Our data rooms feed servers, switches and monitors from rack power strips and UPSs with standard outlets.
We need a power cable with a C14 end for the outlet and a C13 end for the equipment.

1. Volume: 500,000 cables a year.
2. Duty: 6 A continuous at 220 to 250 V, with line, neutral and earth. Dry rooms; pins may reach 70 °C. The supply's breaker protects the cable. Any plastic that holds live metal must put itself out.
3. Length 1.6 to 2 m. Mass at most 120 g. At 6 A and 20 °C the copper may lose at most 1 V, out and back.
4. Equipment end to IEC 60320 C13: nose 22.5 to 23 by 15.3 to 15.8 mm, at least 18 mm long, two corners chamfered.
5. Supply end to IEC 60320 sheet E (C14): recess 24 to 24.5 by 16 to 16.6 mm, 17 mm deep, with matching chamfers. Pins are 2 x 4 mm and end inside the rim.
6. Both ends: line and neutral 14 ± 0.2 mm apart; earth midway, 4 ± 0.2 mm off their row. Seen on the C13 face with the chamfers up, neutral is left, line right, earth above.
7. Earth connects 3 ± 0.5 mm of travel before line and neutral, and parts after them.
8. A technician unplugs the C13 end by hand with one straight pull of 10 to 50 N, whether the pins are dry or slightly oily.
9. A 60 N pull on the cord shifts it less than 2 mm in either end. If the cord is torn out, earth parts last.
10. The cord may be led off sideways right at either end without kinking. Each end is at most 70 mm long, with everything that surrounds the cord.
11. Between poles: at least 2 mm through air and 2.5 mm over surfaces. Fingers must not reach live metal while plugging in.
12. Each end has a flat place for rating and approval marks.

**Design reasoning**

**What loads the cable**

Three loads set the sizes: 6 A without pause, the pull on the joint, and 60 N on the cord. The standard faces fix the outside of the nose and the inside of the recess, so the freedom lies in the contacts, the insulation behind the faces and the cord's anchorage.

**How much copper**

A bought H03VV-F 3G0.5 cord has about 39 ohm/km. Over 1.8 m out and back that is 0.039 x 3.6 = 0.14 ohm, so 0.84 V and 5 W at 6 A. Cores of 0.35 mm² would lose 1.2 V. Cores of 0.75 mm² would run cooler, but add 3 x 0.25 x 1,800 mm³ of copper, or 12 g, before any thicker PVC. That uses most of the mass margin. I took 0.5 mm² and accepted 12 A/mm², but flexible cord of that size is normally rated for 3 A and may overheat at 6 A, above all in a bundle. It must become 3G0.75, the usual size for 6 A. Still to be worked out are that cord's thickness and mass, the crimps, notches and moulds to suit, and the length: at 1.8 m the cable would weigh at least 112 g, and it may have to be cut shorter. The model that follows still has the thin cord, and it can't be released until that is changed.

**Hard hearts in soft ends**

| Choice | Alternative | Why it loses |
|---|---|---|
| Rigid C13 housing with a cap, wrapped in PVC | Contacts set straight in PVC | Melt fills the springs, and warm soft PVC does not hold the poles to 0.2 mm |
| Rigid C14 shroud that also carries the pins | Shroud and pin base in soft PVC | The rim gives way and the pins tilt |
| Friction of the contacts | A latch | It needs a second movement to release |
| PVC in two shots | One shot | It would be 15 mm thick behind the shroud, with the cores free to drift to the surface |
| Contact strip of 0.35 mm | 0.25 or 0.5 mm | Force goes with thickness cubed: 9 or 72 N to unplug, against 25 N |
| Brass contacts | Phosphor bronze | At 15% of copper's conductivity against 28%, the neck grows from 1.6 to 3 mm² |

**Six leaves hold the joint**

Each contact is a folded clip whose two leaves stand 1.55 mm apart. A 2 mm blade moves each by 0.225 mm. The leaf is 9.6 mm wide and about 5.7 mm long from keel to ridge, which stands 5.5 mm above the keel:

- I = 9.6 x 0.35³ / 12 = 0.0343 mm⁴
- Force = 3 x 110,000 x 0.0343 x 0.225 / 5.7³ = 13.75 N per leaf
- Stress = 13.75 x 5.5 / (9.6 x 0.35² / 6) = about 385 MPa, against a yield near 430 in hard-rolled brass

Six leaves press with 82.5 N in all. Unplugging takes 25 N at a friction of 0.3, 14 N oiled (0.17) and 37 N dry (0.45).

The neck and the closed crimp keep 1.6 mm² of brass. At 28% of copper's conductivity that carries 13 A/mm² counted as copper, close to the 0.5 mm² conductor itself. A 0.75 mm² conductor carries only 8 A/mm², but neck and crimp are just 4.4 mm long: at 0.061 ohm mm²/m they make 6² x 0.061 x 0.0044 / 1.6 = 0.006 W, so they can stay at 1.6 mm².

**Earth first, fingers out**

The three clips stand at one depth. The pins stand 12.5 mm from the recess floor and the earth pin 15.5 mm, so earth leads by 3 mm and still ends 1.5 mm inside the rim. The nose is about 8 mm inside the shroud when earth first touches, and about 11 mm inside when the live pins do.

Each blade passes a 2.4 x 4.4 mm slot with 0.2 mm of play all round, then a flared lead-in on each leaf.

**Keeping melt out of the springs**

PVC is shot round the C13 housing after the contacts are in. The cap therefore fills the mouths of the three pockets with plugs that have 0.03 mm of play, and its 1.7 mm notches pinch the 1.9 mm cores. The notches are open at the edge, so the cap goes on after crimping. Four hooks snap it to the housing; a 0.4 mm barb on a 1 mm thick, 8 mm arm strains it by 1.5 x 1 x 0.4 / 8² = 0.9%.

The pockets' outer walls are only 1.17 mm thick, because the nose leaves no more room. They are arched, and the last shot may be packed at no more than 20 MPa. I estimate 105 MPa of tension in them at that pressure, still to be tested. PBT-GF30 breaks near 130 MPa cold and far lower warm, so the pressure that the heated walls can bear must be worked out before release.

**From the cord to the hard parts**

The inner moulds grip 10 mm of jacket in the C13 end and 8 mm in the C14 end. On the shorter one, 60 N gives 60 / (π x 5.6 x 8) = 0.43 MPa, before the outer PVC helps. PVC does not fuse to the glass-filled nylon of the shroud, so two lips, 17 mm wide and 0.7 mm high, hook into it: 60 / (2 x 17 x 0.7) = 2.5 MPa. PVC also passes through six windows in the shroud.

The earth core lies in a bow in each end, so it is strained last. Tapered guards, 22.5 mm long with staggered slots at five depths, spread a sideways bend.

**Pieces and processes at 500,000 a year**

| Piece | Material | Process and what it asks |
|---|---|---|
| Cord | PVC and copper | Bought; cut and stripped, 3 mm bared |
| 3 contacts | Brass C260, tinned; must become a stronger spring alloy | Progressive die; one thickness, 0.5 mm bend radius, open crimp wings |
| 2 pins, 1 earth pin | Brass C260, nickel-plated | Cold-headed; no undercut, a short hollow in the tail |
| Housing | PBT-GF30 V0 | Injection moulded along the pin axis; pockets open to the rear, 0.6° draft |
| Cap | PBT-GF30 V0 | Injection moulded without slides; bays in the plate free the barbs |
| Shroud | PA6-GF30 V0 | Moulded round the pins; two slides free the lips and windows |
| 2 inner moulds | Plasticised PVC | First shot, over cores and jacket end |
| 2 overmoulds | Plasticised PVC | Last shot; steel blades hold the C13 housing and a mandrel holds the shroud |

**Order of assembly**

1. Cut and strip the cord; crimp the three contacts at the C13 end.
2. Lay the cores into the cap's notches and push the housing on until the hooks snap.
3. At the other end, push the bare cores into the pins, already moulded into the shroud. Crimp all three at once through the windows.
4. Lay the earth core in a bow at each end. Shoot the inner moulds, then the overmoulds.
5. Test continuity, polarity and insulation; coil and bag.

**Check against the brief**

| Need | Verdict |
|---|---|
| 1 Volume | Not shown: dies, heading and moulds suit it, but cavities and cycle times for 2,000,000 PVC mouldings a year have to be worked out |
| 2 Duty | Missed by the 0.5 mm² cord; 6 A at 70 °C to be tested with 0.75 mm², with the springs' loss of force when warm; the resins that hold the contacts and pins are V0, but how the PVC round the pins' crimps burns is still to be tested |
| 3 Length, mass, loss | Met with 0.5 mm²: 1.8 m, about 100 g, 0.84 V. With 0.75 mm² the loss falls to 0.56 V and the mass is to be weighed |
| 4 C13 nose | Met at nominal: 22.8 x 15.6 mm, 18.2 mm long; draft narrows it to 22.6 mm where the lower radii begin. A width of 23 mm would leave the mould no margin upward |
| 5 C14 recess and pins | Met at nominal: 24.3 x 16.4 mm at the mouth, 24.12 x 16.22 at the floor, 17 mm deep; pins 2 x 4 mm, inside the rim. The recess has only 0.3° of draft, as 0.6° would use up 0.36 of the 0.5 mm by which its width may vary |
| 6 Poles | Met at nominal: 14 and 4 mm, with neutral left, line right and earth above; the moulds must hold the 0.2 mm |
| 7 Earth lead | Met at nominal: 3 mm, or 2.8 mm with the clips' end play of 0.2 mm against it; earth parts last by the same lead |
| 8 Unplugging force | Not shown, and to be tested once the strip is changed. At nominal sizes it is 14 to 37 N. An oily 1.95 mm blade in a gap 0.05 mm too wide gives 0.17 x 82.5 x 0.175 / 0.225 = 10.9 N; leaves 1.6 mm apart would give only 9 N there. A dry 2.05 mm blade in a gap 0.05 mm too narrow takes 0.45 x 82.5 x 0.275 / 0.225 = 45 N and bends the leaves to 385 x 0.275 / 0.225 = about 470 MPa, past yield. Both corners pass by only about a tenth on guessed friction, so both pulls are to be tested, also after the thick blade has been in. The oily one drops below 10 N once set or heat takes a twelfth of the force, and the sums leave out that the live blades reach over only 6.1 of the leaves' 9.6 mm. The strip must become a stronger spring alloy, such as CuNi3Si, with gap and forces recalculated |
| 9 Cord pull | To be tested, as is earth parting last |
| 10 Bending, length | Bending to be tested; length met, 62.5 and 60.5 mm |
| 11 Insulation | Distances met: at least 2.5 mm of wall parts any two contacts, and the joint between two pockets runs over as much; the pins' collars are about 3.5 mm apart. Finger access to be tested |
| 12 Marks | Met: a sunk panel of 18 x 10 mm on the C14 end, a recess of 16.5 x 3.8 mm in the collar on the C13 end |

Two weak spots remain in the contacts. The die must hold the leaf gap to 0.05 mm. On the longer earth pin, the notch at the leaf's root may reach an estimated 510 MPa and yield slightly at the first mating; this needs the stronger strip too, a rounder notch if that falls short, and a test.

design.py (build123d, millimetres) builds the pieces and their assembly, and ends with product, the parts list, where each made piece names the folder of its shop programs. Its other words: bodies: what moves as one, the first standing still; joins: how the copies of a body hold; cables: drawn only; order: each copy with the way it comes from, and how far; set: formed after fitting; yearly: how many are made in a year; spec: the ratings, loads, sizes and flows of such a product; tools: tool points with their payload.

FILE: design.py
"""Mains cord, C13 to C14, 3G0.5 mm2, 6 A, 1.8 m, with moulded-on ends.

Each end is built with its face at y = 0, its cord toward +y and its chamfers up.
"""
from functools import cache
from math import atan2, cos, pi, radians, sin, tan

from build123d import *


DRAFT, CORE_DRAFT = 1, 0.6

# Poles of IEC 60320 C13 and C14, as x and z
POLE_PITCH, EARTH_OFFSET = 14, 4
C13_POLES = {"Line": (POLE_PITCH / 2, -EARTH_OFFSET / 2), "Neutral": (-POLE_PITCH / 2, -EARTH_OFFSET / 2), "Earth": (0, EARTH_OFFSET / 2)}
C14_POLES = {pole: (-x, z) for pole, (x, z) in C13_POLES.items()}

# Cord
CORD_D = 5.6
CORD_BORE, CORE_D, CORE_CIRCLE, LAY_TURNS = 4.4, 1.9, 2.3, 6  # three twisted cores
WIRE_W, WIRE_H, BARE_L = 1.15, 0.4, 3  # bared conductor, as its crimp flattens it and squeezes it by 15%
JACKET_Y = 33.5  # where the jacket ends in both plugs
BUNDLE_L = 2  # the cores still lie too close for melt to run between them
EARTH_BOW = (3, 3)  # x and z of the slack in the earth core, which is the longest and is strained last

# Cord guards
GUARD_ROOT_D, GUARD_END_D, GUARD_L, GUARD_R = 13, 10.5, 22.5, 0.6
GAP_W, GAP_PITCH, GAP_FIRST, GAP_LAP, GAPS = 1.5, 3.3, 5.5, 1, 5

# Inner moulds, as width, height and corner radius
C13_INNER, C14_INNER, INNER_BACK = (18.4, 10, 1), (19.4, 10, 1), (9, 8.4, 3)
INNER_LAND, WEDGE_END = 1.6, 38
SLEEVE_L = 3.5  # they hold the jacket so far into the guard's root

# C13 overmould; the nose is IEC 60320 C13
NOSE_W, NOSE_H, NOSE_L, NOSE_CHAMFER, NOSE_R = 22.8, 15.6, 18.2, 4.6, 2.5
WINDOW_W, WINDOW_H = 3.6, 5.6
COLLAR_W, COLLAR_H, COLLAR_END, COLLAR_R = 27, 16.8, 24.5, 3
LABEL_W, LABEL_END = 16.5, 22
WAIST = [(24, 23.5, 16), (27.5, 18.8, 14.4), (32, 16.5, 13.6), (36, 18, 14.2), (40.5, 20, 15)]  # y, width, height
WAIST_R, EDGE_R, C13_END = 2, 1, 40
RIB_L, RIB_W, RIB_FIRST, RIB_PITCH, RIB_TOP, RIBS = 10, 0.7, 27.8, 1.3, 7.3, 5  # the same ribs underneath
SKIN = 1  # PVC over the housing; the face gets as much so that it fills
STEADY_D, STEADY_Y = 1.2, 16  # hole left by the mould pin that steadies the housing; the same underneath

# C13 housing; the mould shuts on a land of 0.4 round each slot's lead-in
SLOT_W, SLOT_H, SLOT_LEAD = 2.4, 4.4, 0.2
HOUSING_END, HOUSING_CHAMFER, HOUSING_R = 22, 4, 1.9
POCKET_Y, POCKET_W, POCKET_LOW, POCKET_HIGH = 5, 4.1, -4.25, 2.6
POCKET_LOW_R, POCKET_HIGH_R = 2, 1.3  # the arched walls bear 20 MPa of melt
TUNNEL_W, TUNNEL_LOW, TUNNEL_HIGH, CATCH_Y = 1.8, 3.2, 5, 14  # the cap's hooks pass through and catch in the flutes ahead
FLUTE_W, FLUTE_R = 2, 0.4  # flutes even out the walls and key the PVC

# C13 cap; its notches are open, so that it goes on after crimping, and they pinch the cores' insulation shut against the melt
CAP_T, PLUG_L, PLUG_LOW, PLUG_PLAY, PLUG_LEAD, SEAL_L = 1.2, 5.9, -1.7, 0.03, 0.3, 1.5
NOTCH_W, NOTCH_MOUTH, HOLLOW_D, HOLLOW_Z, HOLLOW_L = 1.7, 3.4, 2, 0.4, 5.5
HOOK_X, HOOK_W, HOOK_T, HOOK_GAP, HOOK_BAY = (4.5, 2.5), 1.6, 1, 0.05, 3.8  # two above and two below
BARB_H, BARB_L, BARB_LAND = 0.4, 1.5, 0.3
CAP_END, BARB_Y, HOOK_TOP = HOUSING_END + CAP_T, CATCH_Y - HOOK_GAP, TUNNEL_HIGH - HOOK_GAP
HOOK_ROOT = HOOK_TOP - (HOUSING_END - BARB_Y) * tan(radians(CORE_DRAFT))

# Spring contact, about its pin's axis: a folded clip of hard-rolled CuZn30, with sizes along the middle of the strip.
# The free leaves stand 1.55 apart and press a 2 mm blade with 14 N each. Neck and crimp keep 1.6 mm2 for the current.
STRIP, BEND_R = 0.35, 0.5
KEEL_W, KEEL_Z, SLANT_L, SLANT_ANGLE = 1.7, -3.95, 2.4, 17
LEAF_L, LEAF_ANGLE, BRIM_L, BRIM_ANGLE = 3.3, 10.9, 0.6, 20
FLARE_AT, FLARE_W, FLARE_ROOT, FLARE_L, FLARE_ANGLE = 1.7, 1.2, 0.2, 0.9, 20  # lead-in ahead of each leaf
END_PLAY, CLIP_Y, TOE_R = 0.1, 6.4, 1.2  # the keel's toe stops on the pocket's floor, the leaves on the cap's plug
NECK_TOP, NECK_R, WING_TOP, WING_L = -2.3, 0.9, -2, 2.3  # the open wings hold 1.9 mm2 of strip, for 0.5 mm2 of copper
CRIMP_END, CRIMP_L, CRIMP_W, CRIMP_H, CRIMP_R, WIRE_DROP = 20.4, 2.6, 2, 1.15, 0.5, 3.5  # closed, both are 14% smaller in section
TOE_Y, CLIP_END, CRIMP_Y = POCKET_Y + END_PLAY, HOUSING_END - PLUG_L - END_PLAY, CRIMP_END - CRIMP_L

# C14 shroud; the recess, at its mouth, is IEC 60320 sheet E (C14)
RECESS_W, RECESS_H, RECESS_L, RECESS_CHAMFER, RECESS_R = 24.3, 16.4, 17, 4.7, 2.8
SHROUD_WALL, SHROUD_L, RIM_R = 1.5, 19, 0.5
BOSS_W, BOSS_H, BOSS_END, BOSS_R = 20.8, 10.6, 26, 1.5
CELL_W, CELL_H, CELL_Y, CELL_R = 4.8, 8.7, 21, 0.6  # one cell round each crimp
LIP_W, LIP_H, LIP_L = 17, 0.7, 1.4  # hook into the overmould
KEY_W, KEY_L = 4, 3.6  # windows in the cells, through which the pins are crimped and both shots of PVC fuse
KEY_Y = CELL_Y + KEY_L / 2

# Pins of IEC 60320 C14; earth stands 3 ahead
BLADE_T, BLADE_W, PIN_L, EARTH_PIN_L, TIP_L, TIP_D = 2, 4, 12.5, 15.5, 1.8, 1
PIN_COLLAR_D, PIN_COLLAR_Y, PIN_COLLAR_END = 4.6, 18, 19.5  # moulded into the shroud's floor, which holds it both ways
TAIL_D, TAIL_END, BARREL_D, BARREL_LEAD = 2.4, 24.5, 1.2, 0.3
FLAT_W, FLAT_H = 2.7, 1.6  # the barrel as crimped

# C14 overmould
GRIP_W, GRIP_H, GRIP_R, C14_END = 23, 15, 1, 38
GUSSET_W, GUSSET_H, GUSSET_R, GUSSET_L, GUSSET_ANGLE = 14.5, 13.5, 5.5, 4.5, 15
PANEL_W, PANEL_Y, PANEL_END, PANEL_NECK_W, PANEL_R, PANEL_DEPTH = 18, 26.5, 36.5, 14, 0.8, 0.4

# Gates of the pieces that are moulded over, and the room that their trimmed stubs take in the PVC
GATES = {
    "Housing": (NOSE_W / 2 - SKIN, HOUSING_END - 0.4, 0),
    "Housing, left": (SKIN - NOSE_W / 2, HOUSING_END - 0.4, 0),
    "Cap": (NOSE_W / 2 - SKIN, CAP_END - 0.4, 0),
    "C13 inner mould": (C13_INNER[0] / 2, CAP_END + INNER_LAND / 2, 0),
    "Shroud": (0, BOSS_END, BOSS_H / 2),
    "C14 inner mould": (C14_INNER[0] / 2, BOSS_END + INNER_LAND / 2, 0),
}
SIDE_STUB, SPRUE_STUB = (0.3, 1.7, 2.7), (1.5, 0.3, 1.5)

C14_AT = Pos(-10.5, -53, 11) * Rot(0, 0, 36.5) * Rot(-1, 0, 0) * Rot(0, 170.5, 0)
C13_AT = Pos(42.5, 21, 29) * Rot(0, 0, 41.5) * Rot(-7.5, 0, 0) * Rot(0, 6.5, 0)
FLOOR = CORD_D / 2
COIL = [
    (-58.5, 21.5, 7.5), (-68.5, 49.5, 4.5), (-70, 79.5, 3), (-57.5, 104.5, 4), (-31.5, 118, 3), (-2, 108.5, 4), (17, 88.5, 3),
    (34, 64, 8.5), (47.5, 39, 12.5), (59.5, 10.5, 12.5), (48, -13.5, 10), (21, -22.5, 8), (-8, -18, 7.5), (-32, 1.5, 8),
    (-48.5, 26, 8.5), (-62.5, 52, 9), (-64, 80.5, 10.5), (-42, 100.5, 13), (-13.5, 99, 11.5), (14.5, 89, 10.5), (38.5, 72, 7.5),
    (57.5, 49, 6), (68, 23.5, 3.5), (59, -5.5, FLOOR), (35, -22.5, FLOOR), (6.5, -28, FLOOR), (-20.5, -15.5, FLOOR), (-39.5, 7, FLOOR),
    (-54.5, 31.5, FLOOR), (-64.5, 59.5, 3), (-60, 89, 4), (-38.5, 107.5, 5), (-9.5, 105, 5.5), (11.5, 85, 4), (31.5, 62.5, 3),
    (52.5, 42.5, FLOOR), (59.5, 14, FLOOR), (43.5, -10, FLOOR), (14, -19, FLOOR), (-12.5, -11, FLOOR), (-33.5, 9.5, FLOOR), (-49.5, 35, FLOOR),
    (-58.5, 62.5, 3.5), (-48, 89, 6.5), (-19.5, 93.5, 7.5), (6.5, 79.5, 7), (27.5, 59.5, 6.5), (48, 37.5, 5), (49, 9.5, 3.5),
    (26, -8.5, FLOOR), (-1.5, -8, 3.5), (-26, 9.5, 6), (-44, 32.5, 8), (-58, 58.5, 10), (-51, 84, 15.5), (-21.5, 85, 19.5),
]

UPWARD, DOWNWARD = (Align.CENTER, Align.MIN), (Align.CENTER, Align.MAX)


def across(y):
    """The plane across an end at y: sketch x is x, sketch y is z, and it faces the front."""
    return Plane.XZ.offset(-y)


def keyed(w, h, cut, r, draft=0):
    """The coupler's outline: two chamfers above, two radii below, sides leaning in from mid height by draft."""
    lean = tan(radians(draft))
    side = [(w / 2 - lean * h / 2, -h / 2), (w / 2, 0), (w / 2 - lean * (h / 2 - cut), h / 2 - cut), (w / 2 - cut, h / 2)]
    if not draft:
        del side[1]
    with BuildSketch(mode=Mode.PRIVATE) as outline:
        Polygon(*side, *[(-x, z) for x, z in side[::-1]], align=None)
        fillet(outline.vertices().filter_by(lambda v: v.Y > 1), r * 0.6)
        fillet(outline.vertices().group_by(Axis.Y)[0], r)
    return outline.sketch


def grip_section(w, h, r):
    """A rounded rectangle whose sides lean in from mid height."""
    top = w / 2 - tan(radians(DRAFT)) * h / 2
    with BuildSketch(mode=Mode.PRIVATE) as outline:
        Polygon((w / 2, 0), (top, h / 2), (-top, h / 2), (-w / 2, 0), (-top, -h / 2), (top, -h / 2), align=None)
        fillet(outline.vertices().filter_by(lambda v: abs(v.Y) > 1), r)
    return outline.sketch


def contact_place(pole):
    """Line and neutral contacts lie upside down, so that all three crimps are near mid height."""
    x, z = C13_POLES[pole]
    return Pos(x, 0, z) * Rot(0, 180 if z < 0 else 0, 0)


def sockets():
    """The contacts' places in a sketch across the end."""
    return [Location((x, z), 180 if z < 0 else 0) for x, z in C13_POLES.values()]


def hooks():
    """The places of the cap's hooks, as x and turn; the lower two are upside down."""
    return [(side * x, turn) for x, turn in zip(HOOK_X, (0, 180)) for side in (1, -1)]


def pin_place(pole):
    x, z = C14_POLES[pole]
    return Pos(x, 0, z)


def crimp_place(pole, male):
    """Where a core leaves its crimp."""
    return pin_place(pole) * Pos(0, TAIL_END, 0) if male else contact_place(pole) * Pos(0, CRIMP_END, -WIRE_DROP)


# ---- Cord

def rod(edges, d):
    path = Wire(edges)
    return Solid.sweep(Wire.make_circle(d / 2, Plane(path @ 0, z_dir=path % 0)), path)


@cache
def cord_path():
    """The cord's middle line from the male to the female end: straight in the plugs, coiled between them."""
    male = Edge.make_line((0, JACKET_Y, 0), (0, C14_END + GUARD_L, 0)).moved(C14_AT)
    female = Edge.make_line((0, C13_END + GUARD_L, 0), (0, JACKET_Y, 0)).moved(C13_AT)
    coil = Edge.make_spline([male @ 1, *map(Vector, COIL), female @ 0], [male % 1, female % 0], scale=False)
    return [male, *[coil.trim(k / len(COIL), (k + 1) / len(COIL)) for k in range(len(COIL))], female]


def tail_path(pole, male):
    """A core's way from its crimp into the jacket."""
    crimp = crimp_place(pole, male).position
    angle = radians(90 - 120 * crimp.X / (POLE_PITCH / 2))
    mouth = Vector(CORE_CIRCLE / 2 * cos(angle), JACKET_Y, CORE_CIRCLE / 2 * sin(angle))
    fan = Vector(crimp.X, BOSS_END if male else CAP_END, crimp.Z)
    bow = [Vector(EARTH_BOW[0], (fan.Y + JACKET_Y) / 2, EARTH_BOW[1])] if pole == "Earth" else []
    path = [Edge.make_line(crimp, fan)]
    for start, end in zip([fan, *bow], [*bow, mouth]):
        ease = Vector(0, (end.Y - start.Y) / 2, 0)
        path.append(Edge.make_bezier(start, start + ease, end - ease, end))
    return path


def core_run(pole):
    """Points and directions of a core from its pin to its contact, twisted along the coil."""
    def tail(at, male, way):
        straight, *bends = [edge.moved(at) for edge in tail_path(pole, male)]
        spots = [(straight, 0), (straight, 1), *[(bend, t) for bend in bends for t in (0.5, 1)]]
        return [(edge @ t, edge % t * way) for edge, t in spots][::way]

    male, *coil, female = cord_path()
    first, last = tail(C14_AT, True, 1), tail(C13_AT, False, -1)
    spots = [(edge, t) for edge in coil for t in (0, 0.5)] + [(female, 0)]
    frames = [Plane(edge @ t, (edge % t).cross(Vector(0, 0, 1)), edge % t) for edge, t in spots]
    start, end = [atan2(v.dot(f.y_dir), v.dot(f.x_dir)) for v, f in ((first[-1][0] - male @ 0, frames[0]), (last[0][0] - female @ 1, frames[-1]))]
    step = ((end - start) % (2 * pi) + 2 * pi * LAY_TURNS) / (len(frames) - 1)
    twist = [(f.origin + (f.x_dir * cos(start + k * step) + f.y_dir * sin(start + k * step)) * CORE_CIRCLE / 2, f.z_dir) for k, f in enumerate(frames)]
    return first + twist + last


def make_jacket():
    rods = [rod(cord_path(), d) for d in (CORD_D, CORD_BORE)]
    ends = [[f.outer_wire() for f in r.faces() if len(f.edges()) == 1] for r in rods]
    walls = [f for r in rods for f in r.faces() if len(f.edges()) > 1]
    return Solid(Shell(walls + [Face(outer, [inner]) for outer, inner in zip(*ends)]))


def make_stripped_end():
    with BuildPart(mode=Mode.PRIVATE) as end:
        with BuildSketch(across(0)):
            SlotOverall(WIRE_W, WIRE_H)
        extrude(amount=BARE_L)
    return end.part


def cord_end(male):
    """The room that the jacket and the three cores take in a plug."""
    with BuildPart(mode=Mode.PRIVATE) as end:
        with BuildSketch(across(JACKET_Y)):
            Circle(CORD_D / 2)
        extrude(amount=-2 * GUARD_L)
        with BuildSketch(across(JACKET_Y)):
            Circle(CORD_BORE / 2)
        extrude(amount=BUNDLE_L)
        add([rod(tail_path(pole, male), CORE_D) for pole in C13_POLES])
    return end.part


def inner_outside(male):
    """An inner mould: a wedge over the cores and a sleeve on the jacket. The male one also fills the cells round the crimps."""
    front, start, land, end = (C14_INNER, CELL_Y, BOSS_END, C14_END) if male else (C13_INNER, CAP_END, CAP_END, C13_END)
    with BuildPart(mode=Mode.PRIVATE) as wedge:
        for y, section in ((start, front), (land + INNER_LAND, front), (WEDGE_END, INNER_BACK), (end + SLEEVE_L, INNER_BACK)):
            with BuildSketch(across(y)):
                add(grip_section(*section))
        loft(ruled=True)
        if not male:
            add(cap_hollows())
    return wedge.part


def guard(y, quarters):
    """The tapering cord guard. Its gaps alternate left and right: half rings, or quarters that swap sides at mid height."""
    with BuildPart(mode=Mode.PRIVATE) as cone:
        with BuildSketch():
            Polygon((0, y - 1), (GUARD_ROOT_D / 2, y - 1), (GUARD_END_D / 2, y + GUARD_L - GUARD_R), (0, y + GUARD_L), align=None)
        revolve(axis=Axis.Y)
        fillet(cone.edges().filter_by(GeomType.CIRCLE).sort_by(Axis.Y)[-1], GUARD_R)
        for up in (1, -1):
            side = up if quarters else -1
            with BuildSketch():
                with Locations([(side * (-1) ** k * (GUARD_ROOT_D / 2 - GAP_LAP), y + GAP_FIRST + k * GAP_PITCH) for k in range(GAPS)]):
                    Rectangle(GUARD_ROOT_D, GAP_W)
            extrude(amount=up * GUARD_ROOT_D, taper=-DRAFT, mode=Mode.SUBTRACT)
    return cone.part


# ---- Female end

def fold():
    """The corners of the contact's right half: heel, belly, pinch and brim."""
    corners = [Vector(KEEL_W / 2, KEEL_Z)]
    for length, lean in ((SLANT_L, SLANT_ANGLE), (LEAF_L, -LEAF_ANGLE), (BRIM_L, BRIM_ANGLE)):
        corners.append(corners[-1] + Vector(0, length).rotate(Axis.Z, -lean))
    return corners


def strip(points, radius=BEND_R):
    """The edge of the strip, bent at these points."""
    with BuildSketch(mode=Mode.PRIVATE) as section:
        with BuildLine():
            FilletPolyline(*points, radius=radius + STRIP / 2)
        trace(line_width=STRIP)
    return section.sketch


def trough(corners, top=SLOT_H, radius=BEND_R):
    """The contact's section through these corners and their mirror images, up to top."""
    return split(strip([Vector(-c.X, c.Y) for c in corners[::-1]] + corners, radius), Plane.XZ.offset(-top), mode=Mode.PRIVATE)


def make_contact(crimped=True):
    corners = fold()
    belly, pinch = [Vector(c.X, CLIP_Y, c.Y) for c in corners[1:3]]
    up = (pinch - belly).normalized()
    root = Vector(-FLARE_ROOT, 0)
    closed = [Vector(CRIMP_W - STRIP, STRIP - CRIMP_H) / 2 - Vector(0, WIRE_DROP), Vector((CRIMP_W - STRIP) / 2, 0)]
    neck = CLIP_END + NECK_R
    with BuildPart() as contact:
        with BuildSketch(across(TOE_Y)):  # keel and leaves
            add(trough(corners))
        extrude(amount=TOE_Y - (neck if crimped else CRIMP_END))
        with BuildSketch(Plane.YZ):  # what is cut away over the toe and the neck
            with Locations((CLIP_Y, NECK_TOP)):
                RectangleRounded(CLIP_Y, 2 * SLOT_H, TOE_R, align=(Align.MAX, Align.MIN))
            with Locations((CLIP_END, NECK_TOP)):
                RectangleRounded(CRIMP_END - WING_L - CLIP_END, 2 * SLOT_H, NECK_R, align=Align.MIN)
            with Locations((neck, WING_TOP)):
                Rectangle(CRIMP_END, 2 * SLOT_H, align=Align.MIN)
        extrude(amount=POCKET_W, both=True, mode=Mode.SUBTRACT)
        with BuildSketch(Plane(belly + up * FLARE_AT, x_dir=(0, 1, 0), z_dir=up)):  # flares
            add(strip([Vector(0, 0), root, root + Vector(-FLARE_L, 0).rotate(Axis.Z, FLARE_ANGLE)]))
        extrude(amount=FLARE_W)
        mirror(about=Plane.YZ)
        if crimped:
            with BuildSketch(across(neck)):  # neck, drawn in toward the crimp
                add(trough(corners, NECK_TOP))
            with BuildSketch(across(CRIMP_Y)):
                add(trough(closed, NECK_TOP, CRIMP_R - STRIP))
            loft(ruled=True)
            with BuildSketch(across(CRIMP_END)), Locations((0, -WIRE_DROP)):  # wings, closed on the conductor without their seam
                RectangleRounded(CRIMP_W, CRIMP_H, CRIMP_R)
                SlotOverall(WIRE_W, WIRE_H, mode=Mode.SUBTRACT)
            extrude(amount=CRIMP_L)
    return contact.part


def housing_outline():
    return keyed(NOSE_W - 2 * SKIN, NOSE_H - 2 * SKIN, HOUSING_CHAMFER, HOUSING_R)


def pockets(y, grow=0):
    """The section of the three pockets, across the end at y."""
    with BuildSketch(mode=Mode.PRIVATE) as pocket:
        with Locations((0, POCKET_LOW - grow)):
            Rectangle(POCKET_W + 2 * grow, POCKET_HIGH - POCKET_LOW + 2 * grow, align=UPWARD)
        fillet(pocket.vertices().group_by(Axis.Y)[0], POCKET_LOW_R + grow)
        fillet(pocket.vertices().group_by(Axis.Y)[-1], POCKET_HIGH_R + grow)
    return across(y) * Sketch([at * pocket.face() for at in sockets()])


def at_hooks(y, width, low, high):
    """A rectangle at each hook, across the end at y."""
    with BuildSketch(across(y), mode=Mode.PRIVATE) as rectangles:
        with Locations([Location((x, 0), turn) for x, turn in hooks()]), Locations((0, low)):
            RectangleRounded(width, high - low, FLUTE_R, align=UPWARD)
    return rectangles.sketch


@cache
def housing_outside():
    with BuildPart(mode=Mode.PRIVATE) as block:
        with BuildSketch(across(HOUSING_END)):
            add(housing_outline())
        extrude(amount=HOUSING_END - SKIN)
        draft(block.faces().filter_by(lambda f: abs(f.normal_at().Y) < 0.01), across(HOUSING_END), CORE_DRAFT)
        extrude(at_hooks(CATCH_Y, FLUTE_W, TUNNEL_LOW, NOSE_H), CATCH_Y, taper=-CORE_DRAFT, mode=Mode.SUBTRACT)  # flutes
    return block.part

def make_housing():
    with BuildPart() as housing:
        add(housing_outside())
        extrude(pockets(POCKET_Y), POCKET_Y - HOUSING_END, taper=-CORE_DRAFT, mode=Mode.SUBTRACT)
        with BuildSketch(across(POCKET_Y)):  # slots for the blades
            with Locations(sockets()):
                Rectangle(SLOT_W, SLOT_H)
        extrude(amount=POCKET_Y, mode=Mode.SUBTRACT)
        chamfer([e for w in housing.faces().sort_by(Axis.Y)[0].inner_wires() for e in w.edges()], SLOT_LEAD)
        extrude(at_hooks(CATCH_Y, TUNNEL_W, TUNNEL_LOW, TUNNEL_HIGH), CATCH_Y - HOUSING_END, taper=-CORE_DRAFT, mode=Mode.SUBTRACT)
    return housing.part

def hook():
    """An arm of the cap. It leans out by the draft, and its barb points up."""
    tip, crest = BARB_Y - BARB_L, TUNNEL_HIGH + BARB_H
    with BuildPart(mode=Mode.PRIVATE) as arm:
        with BuildSketch(across(HOUSING_END)), Locations((0, HOOK_ROOT)):
            Rectangle(HOOK_W, 2 * HOOK_T)
        extrude(amount=HOUSING_END - tip, taper=CORE_DRAFT)
        with BuildSketch(Plane.YZ):
            Polygon((tip, 0), (HOUSING_END, 0), (HOUSING_END, HOOK_ROOT), (BARB_Y, HOOK_TOP), (BARB_Y, crest),
                    (BARB_Y - BARB_LAND, crest), (tip, HOOK_ROOT), align=None)
        extrude(amount=HOOK_W, both=True, mode=Mode.INTERSECT)
    return arm.part


def cap_hollows():
    """They core out the cap's plugs and key the inner mould."""
    with BuildPart(mode=Mode.PRIVATE) as hollows:
        with BuildSketch(across(CAP_END)), Locations(sockets()), Locations((0, HOLLOW_Z)):
            Circle(HOLLOW_D / 2)
        extrude(amount=HOLLOW_L, taper=CORE_DRAFT)
    return hollows.part


@cache
def make_cap():
    spread = (HOUSING_END - POCKET_Y) * tan(radians(CORE_DRAFT)) - PLUG_PLAY
    with BuildPart(mode=Mode.PRIVATE) as cap:
        extrude(pockets(HOUSING_END, spread), PLUG_L, taper=CORE_DRAFT)  # plugs: they shut the pockets, back their walls and stop the contacts
        chamfer(cap.edges().group_by(Axis.Y)[0], PLUG_LEAD)
        with BuildSketch(across(HOUSING_END - SEAL_L)), Locations(sockets()), Locations((0, PLUG_LOW)):  # room for the crimps
            Rectangle(POCKET_W + 1, SLOT_H, align=DOWNWARD)
        extrude(amount=PLUG_L, taper=-CORE_DRAFT, mode=Mode.SUBTRACT)
        with BuildSketch(across(HOUSING_END)):  # plate
            add(housing_outline())
        extrude(amount=-CAP_T)
        extrude(at_hooks(HOUSING_END, HOOK_BAY, HOOK_ROOT, NOSE_H), -CAP_T, mode=Mode.SUBTRACT)
        with BuildSketch(across(CAP_END)), Locations(sockets()):  # notches
            side = [(NOTCH_W / 2, -WIRE_DROP), (NOTCH_W / 2, POCKET_LOW - spread), (NOTCH_MOUTH / 2, -(NOSE_H + EARTH_OFFSET) / 2)]
            Polygon(*side[::-1], *[(-x, z) for x, z in side], align=None)
            with Locations((0, -WIRE_DROP)):
                Circle(NOTCH_W / 2)
        extrude(amount=CAP_T + SEAL_L, mode=Mode.SUBTRACT)
        add(cap_hollows(), mode=Mode.SUBTRACT)
        add([Pos(x, 0, 0) * Rot(0, turn, 0) * hook() for x, turn in hooks()])
    return cap.part


@cache
def c13_loaded():
    """The room that housing, cap and cord take. The melt that creeps round the barbs is left out"""
    with BuildPart(mode=Mode.PRIVATE) as loaded:
        add([housing_outside(), make_cap(), cord_end(male=False)])
        extrude(at_hooks(CATCH_Y, FLUTE_W + 1.2, TUNNEL_LOW - FLUTE_R, TUNNEL_HIGH + BARB_H), HOOK_GAP + BARB_L)
        add(cap_hollows(), mode=Mode.SUBTRACT)
    return loaded.part


def c13_insert():
    """What stands in the mould for the last shot."""
    with BuildPart(mode=Mode.PRIVATE) as insert:
        add([c13_loaded(), inner_outside(male=False)])
        with Locations([GATES[piece] for piece in ("Housing", "Housing, left", "Cap", "C13 inner mould")]):
            Box(*SIDE_STUB)
    return insert.part


def make_c13_inner_mould():
    with BuildPart() as inner:
        add(inner_outside(male=False))
        add(c13_loaded(), mode=Mode.SUBTRACT)
    return inner.part


def c13_outside():
    with BuildPart(mode=Mode.PRIVATE) as body:
        for y, w, h in WAIST:
            with BuildSketch(across(y)):
                add(grip_section(w, h, WAIST_R))
        loft()
        with BuildSketch():  # drafted back of the grip
            Rectangle(COLLAR_W, C13_END, align=UPWARD)
        extrude(amount=COLLAR_H, both=True, taper=DRAFT, mode=Mode.INTERSECT)
        back = body.edges().filter_by(lambda e: e.bounding_box().min.Y > C13_END - EDGE_R / 2)
        fillet(back.filter_by(lambda e: abs(e.center().X) + abs(e.center().Z) > 1), EDGE_R)
        with BuildPart() as collar:
            with BuildSketch(), Locations((0, NOSE_L)):
                Rectangle(COLLAR_W, COLLAR_END - NOSE_L, align=UPWARD)
            extrude(amount=COLLAR_H / 2, taper=DRAFT)
            fillet(collar.edges().filter_by(Axis.Y).group_by(Axis.Z)[-1], COLLAR_R)
            mirror(about=Plane.XY)
            with BuildSketch(Plane.XY.offset(NOSE_H / 2)):  # label recess
                Rectangle(LABEL_W, LABEL_END, align=UPWARD)
            extrude(amount=COLLAR_H, mode=Mode.SUBTRACT)
        with BuildSketch(across(0)):  # nose
            add(keyed(NOSE_W, NOSE_H, NOSE_CHAMFER, NOSE_R, DRAFT))
        extrude(amount=-LABEL_END)
        with BuildSketch(across(0)), Locations(sockets()):
            Rectangle(WINDOW_W, WINDOW_H)
        extrude(amount=-SKIN, mode=Mode.SUBTRACT)
        with Locations((0, STEADY_Y, 0)):
            Cylinder(STEADY_D / 2, NOSE_H, mode=Mode.SUBTRACT)
        with Locations([(0, RIB_FIRST + k * RIB_PITCH, 0) for k in range(RIBS)]):
            Box(RIB_L, RIB_W, 2 * RIB_TOP)
        add(guard(C13_END, quarters=True))
    return body.part


def make_c13_overmould():
    with BuildPart() as overmould:
        add(c13_outside())
        add(c13_insert(), mode=Mode.SUBTRACT)
    return overmould.part


# ---- Male end

def make_pin(length=PIN_L, crimped=True):
    tip, barrel, r = RECESS_L - length, TAIL_END - BARE_L, PIN_COLLAR_D / 2
    with BuildPart(mode=Mode.PRIVATE) as pin:
        with BuildSketch():  # blade
            Polygon((0, tip), (TIP_D / 2, tip), (r, tip + TIP_L), (r, PIN_COLLAR_Y), (0, PIN_COLLAR_Y), align=None)
        revolve(axis=Axis.Y)
        Box(BLADE_T, 2 * PIN_COLLAR_Y, BLADE_W, mode=Mode.INTERSECT)
        with BuildSketch():  # collar and tail
            Polygon((0, PIN_COLLAR_Y), (r, PIN_COLLAR_Y), (r, PIN_COLLAR_END), (TAIL_D / 2, PIN_COLLAR_END), (TAIL_D / 2, barrel), (0, barrel), align=None)
        revolve(axis=Axis.Y)
        with BuildSketch(across(TAIL_END)):  # barrel, crimped flat or still round
            if crimped:
                SlotOverall(FLAT_W, FLAT_H)
                SlotOverall(WIRE_W, WIRE_H, mode=Mode.SUBTRACT)
            else:
                Circle(TAIL_D / 2)
                Circle(BARREL_D / 2, mode=Mode.SUBTRACT)
        extrude(amount=BARE_L)
        if not crimped:
            chamfer(pin.faces().sort_by(Axis.Y)[-1].inner_wires()[0].edges(), BARREL_LEAD)
    return pin.part


def make_earth_pin():
    return make_pin(EARTH_PIN_L)


def pins(crimped=True):
    return [pin_place(pole) * make_pin(EARTH_PIN_L if pole == "Earth" else PIN_L, crimped) for pole in C14_POLES]


@cache
def make_shroud():
    mouth = keyed(RECESS_W, RECESS_H, RECESS_CHAMFER, RECESS_R)
    with BuildPart(mode=Mode.PRIVATE) as shroud:
        with BuildSketch(across(0)):
            add(mouth)
            offset(amount=SHROUD_WALL)
        extrude(amount=-SHROUD_L, taper=CORE_DRAFT)
        with BuildSketch(across(0)):
            add(mouth)
        extrude(amount=-RECESS_L, taper=CORE_DRAFT / 2, mode=Mode.SUBTRACT)  # half the draft keeps the floor within the standard
        fillet(shroud.faces().sort_by(Axis.Y)[0].edges(), RIM_R)
        with BuildSketch(across(SHROUD_L)):  # pin carrier
            RectangleRounded(BOSS_W, BOSS_H, BOSS_R)
        extrude(amount=SHROUD_L - BOSS_END, taper=CORE_DRAFT)
        with BuildSketch(across(BOSS_END)):
            Rectangle(LIP_W, BOSS_H + 2 * LIP_H)
        extrude(amount=LIP_L)
        with BuildSketch(across(CELL_Y)), GridLocations(POLE_PITCH / 2, 0, 3, 1):
            RectangleRounded(CELL_W, CELL_H, CELL_R)
        extrude(amount=CELL_Y - BOSS_END, taper=-CORE_DRAFT, mode=Mode.SUBTRACT)
        with Locations((0, KEY_Y, 0)), GridLocations(POLE_PITCH / 2, 0, 3, 1):  # windows
            Box(KEY_W, KEY_L, BOSS_H, mode=Mode.SUBTRACT)
        add(pins(), mode=Mode.SUBTRACT)
    return shroud.part


@cache
def c14_loaded():
    """The room that shroud, pins and cord take."""
    with BuildPart(mode=Mode.PRIVATE) as loaded:
        add([make_shroud(), cord_end(male=True), *pins()])
        add([crimp_place(pole, male=True) * make_stripped_end() for pole in C14_POLES])
    return loaded.part


def c14_insert():
    """What stands in the mould for the last shot."""
    with BuildPart(mode=Mode.PRIVATE) as insert:
        add([c14_loaded(), inner_outside(male=True)])
        for piece, stub in (("Shroud", SPRUE_STUB), ("C14 inner mould", SIDE_STUB)):
            with Locations(GATES[piece]):
                Box(*stub)
    return insert.part


def make_c14_inner_mould():
    with BuildPart() as inner:
        add(inner_outside(male=True))
        add(c14_loaded(), mode=Mode.SUBTRACT)
    return inner.part


def c14_outside():
    with BuildPart(mode=Mode.PRIVATE) as body:
        with BuildSketch():
            Rectangle(GRIP_W, C14_END, align=UPWARD)
        extrude(amount=GRIP_H / 2, taper=DRAFT)
        split(bisect_by=across(SHROUD_L), keep=Keep.BOTTOM)
        fillet(body.edges().filter_by(lambda e: e.center().Z > 1 and e.center().Y > SHROUD_L + 1), GRIP_R)
        with BuildSketch(Plane.XY.offset(GRIP_H / 2)), Locations((0, PANEL_END)):  # label panel
            RectangleRounded(PANEL_W, PANEL_END - PANEL_Y, PANEL_R, align=DOWNWARD)
            Rectangle(PANEL_NECK_W, PANEL_END, align=DOWNWARD)
        extrude(amount=-PANEL_DEPTH, mode=Mode.SUBTRACT)
        mirror(about=Plane.XY)
        add(guard(C14_END, quarters=False))
        with BuildSketch(across(C14_END - GRIP_R / 2)):  # gusset at the guard's root
            RectangleRounded(GUSSET_W, GUSSET_H, GUSSET_R)
        extrude(amount=-GUSSET_L, taper=GUSSET_ANGLE)
    return body.part


def make_c14_overmould():
    with BuildPart() as overmould:
        add(c14_outside())
        add(c14_insert(), mode=Mode.SUBTRACT)
    return overmould.part


if __name__ == "__main__":
    contact, pin, stripped_end = make_contact(), make_pin(), make_stripped_end()
    assembly = Compound(children=[
        make_jacket(),  # Cord jacket-1
        *[C13_AT * crimp_place(pole, male=False) * stripped_end for pole in C13_POLES],  # Stripped end
        *[C14_AT * crimp_place(pole, male=True) * stripped_end for pole in C14_POLES],  # Stripped end
        *[C13_AT * contact_place(pole) * contact for pole in C13_POLES],  # Contact
        C13_AT * make_housing(),  # Housing-1
        C13_AT * make_cap(),  # Cap-1
        C13_AT * make_c13_inner_mould(),  # C13 inner mould-1
        C13_AT * make_c13_overmould(),  # C13 overmould-1
        *[C14_AT * pin_place(pole) * pin for pole in ("Line", "Neutral")],  # Pin
        C14_AT * pin_place("Earth") * make_earth_pin(),  # Earth pin-1
        C14_AT * make_shroud(),  # Shroud-1
        C14_AT * make_c14_inner_mould(),  # C14 inner mould-1
        C14_AT * make_c14_overmould(),  # C14 overmould-1
    ])

VOLTS, AMPS = 230, 6
COLOURS = {"Line": "brown", "Neutral": "blue", "Earth": "green"}  # earth is green and yellow
CONTACTS, PINS = ["Contact-1", "Contact-2", "Contact-3"], ["Pin-1", "Pin-2", "Earth pin-1"]
STRIPPED = [f"Stripped end-{k}" for k in range(1, 7)]
C13_FRONT, C14_FRONT = [Plane(at).y_dir * -1 for at in (C13_AT, C14_AT)]
MOULDED_OVER = {
    "C13 inner mould-1": ["Cap-1", "Cord jacket-1"],
    "C14 inner mould-1": ["Shroud-1", *PINS, "Cord jacket-1"],
    "C13 overmould-1": ["Housing-1", "Cap-1", "C13 inner mould-1", "Cord jacket-1"],
    "C14 overmould-1": ["Shroud-1", "C14 inner mould-1", "Cord jacket-1"],
}

product = {
    "name": "C13 to C14 mains cord",
    "yearly": 500000,
    "pieces": {
        # Jacket, cores (under cables) and stripped ends are one bought cable, weighed as a whole
        "Cord jacket": {"bought": "mains cord H03VV-F 3G0.5, 250 V 6 A, 1.8 m", "material": "PVC", "finish": "black plastic", "grams": 65},
        "Stripped end": {"bought": "stripped end of the cord's 0.5 mm2 copper conductor", "material": "copper", "finish": "copper"},
        "Contact": {"folder": "contact", "material": "brass C260", "finish": "tin", "set": True},
        "Housing": {"folder": "housing", "material": "PBT-GF30 V0", "finish": "white plastic"},
        "Cap": {"folder": "cap", "material": "PBT-GF30 V0", "finish": "white plastic"},
        "Pin": {"folder": "pin", "material": "brass C260", "finish": "nickel", "set": True},
        "Earth pin": {"folder": "earth_pin", "material": "brass C260", "finish": "nickel", "set": True},
        "Shroud": {"folder": "shroud", "material": "PA6-GF30 V0", "finish": "black plastic"},
        "C13 inner mould": {"folder": "c13_inner_mould", "material": "PVC", "finish": "grey plastic"},
        "C14 inner mould": {"folder": "c14_inner_mould", "material": "PVC", "finish": "grey plastic"},
        "C13 overmould": {"folder": "c13_overmould", "material": "PVC", "finish": "black plastic"},
        "C14 overmould": {"folder": "c14_overmould", "material": "PVC", "finish": "black plastic"},
    },
    "bodies": {"cord": []},
    "joins": [
        *[[terminal, end, "crimp"] for terminal, end in zip(CONTACTS + PINS, STRIPPED)],
        *[["Shroud-1", name, "overmould"] for name in PINS],
        ["Housing-1", "Cap-1", "snap"],
        *[[shot, insert, "overmould"] for shot, inserts in MOULDED_OVER.items() for insert in inserts],
    ],
    "cables": [{"d": CORE_D, "finish": f"{colour} plastic", "through": [["cord", at, way] for at, way in core_run(pole)]} for pole, colour in COLOURS.items()],
    "order": [
        {"put": ["Cord jacket-1", *STRIPPED]},
        {"put": CONTACTS, "from": C13_FRONT, "travel": 10},
        {"put": ["Cap-1"], "path": [C13_FRONT * -9, Plane(C13_AT).z_dir * 20]},  # the crimped cores are laid into its notches
        {"put": ["Housing-1"], "from": C13_FRONT, "travel": 25},
        {"group": "pin insert", "steps": [{"put": PINS}, {"put": ["Shroud-1"], "from": C14_FRONT, "travel": 30}]},
        {"put": ["@pin insert"], "from": C14_FRONT, "travel": 10},  # the three pins are crimped at once, through the windows
        *[{"put": [shot], "from": (C13_FRONT if "C13" in shot else C14_FRONT) * -1, "travel": 25} for shot in MOULDED_OVER],
    ],
    "spec": {
        "volts": VOLTS,
        "watts": 1300,  # passed on; the cord itself loses 5
        "grams": 100,
        "mates": [["C13 overmould-1", "C13"], ["Shroud-1", "C14"]],
        "swap": {"pull": C13_FRONT * -1, "grip": "C13 overmould-1", "tools": False},  # no latch: the leaves hold by friction, about 25 N
        "amps": {name: AMPS for name in CONTACTS + PINS},  # earth carries current in a fault only
        "live": {name: VOLTS for name in CONTACTS[:2]},  # line and neutral pins are live too, but only inside an outlet
    },
}
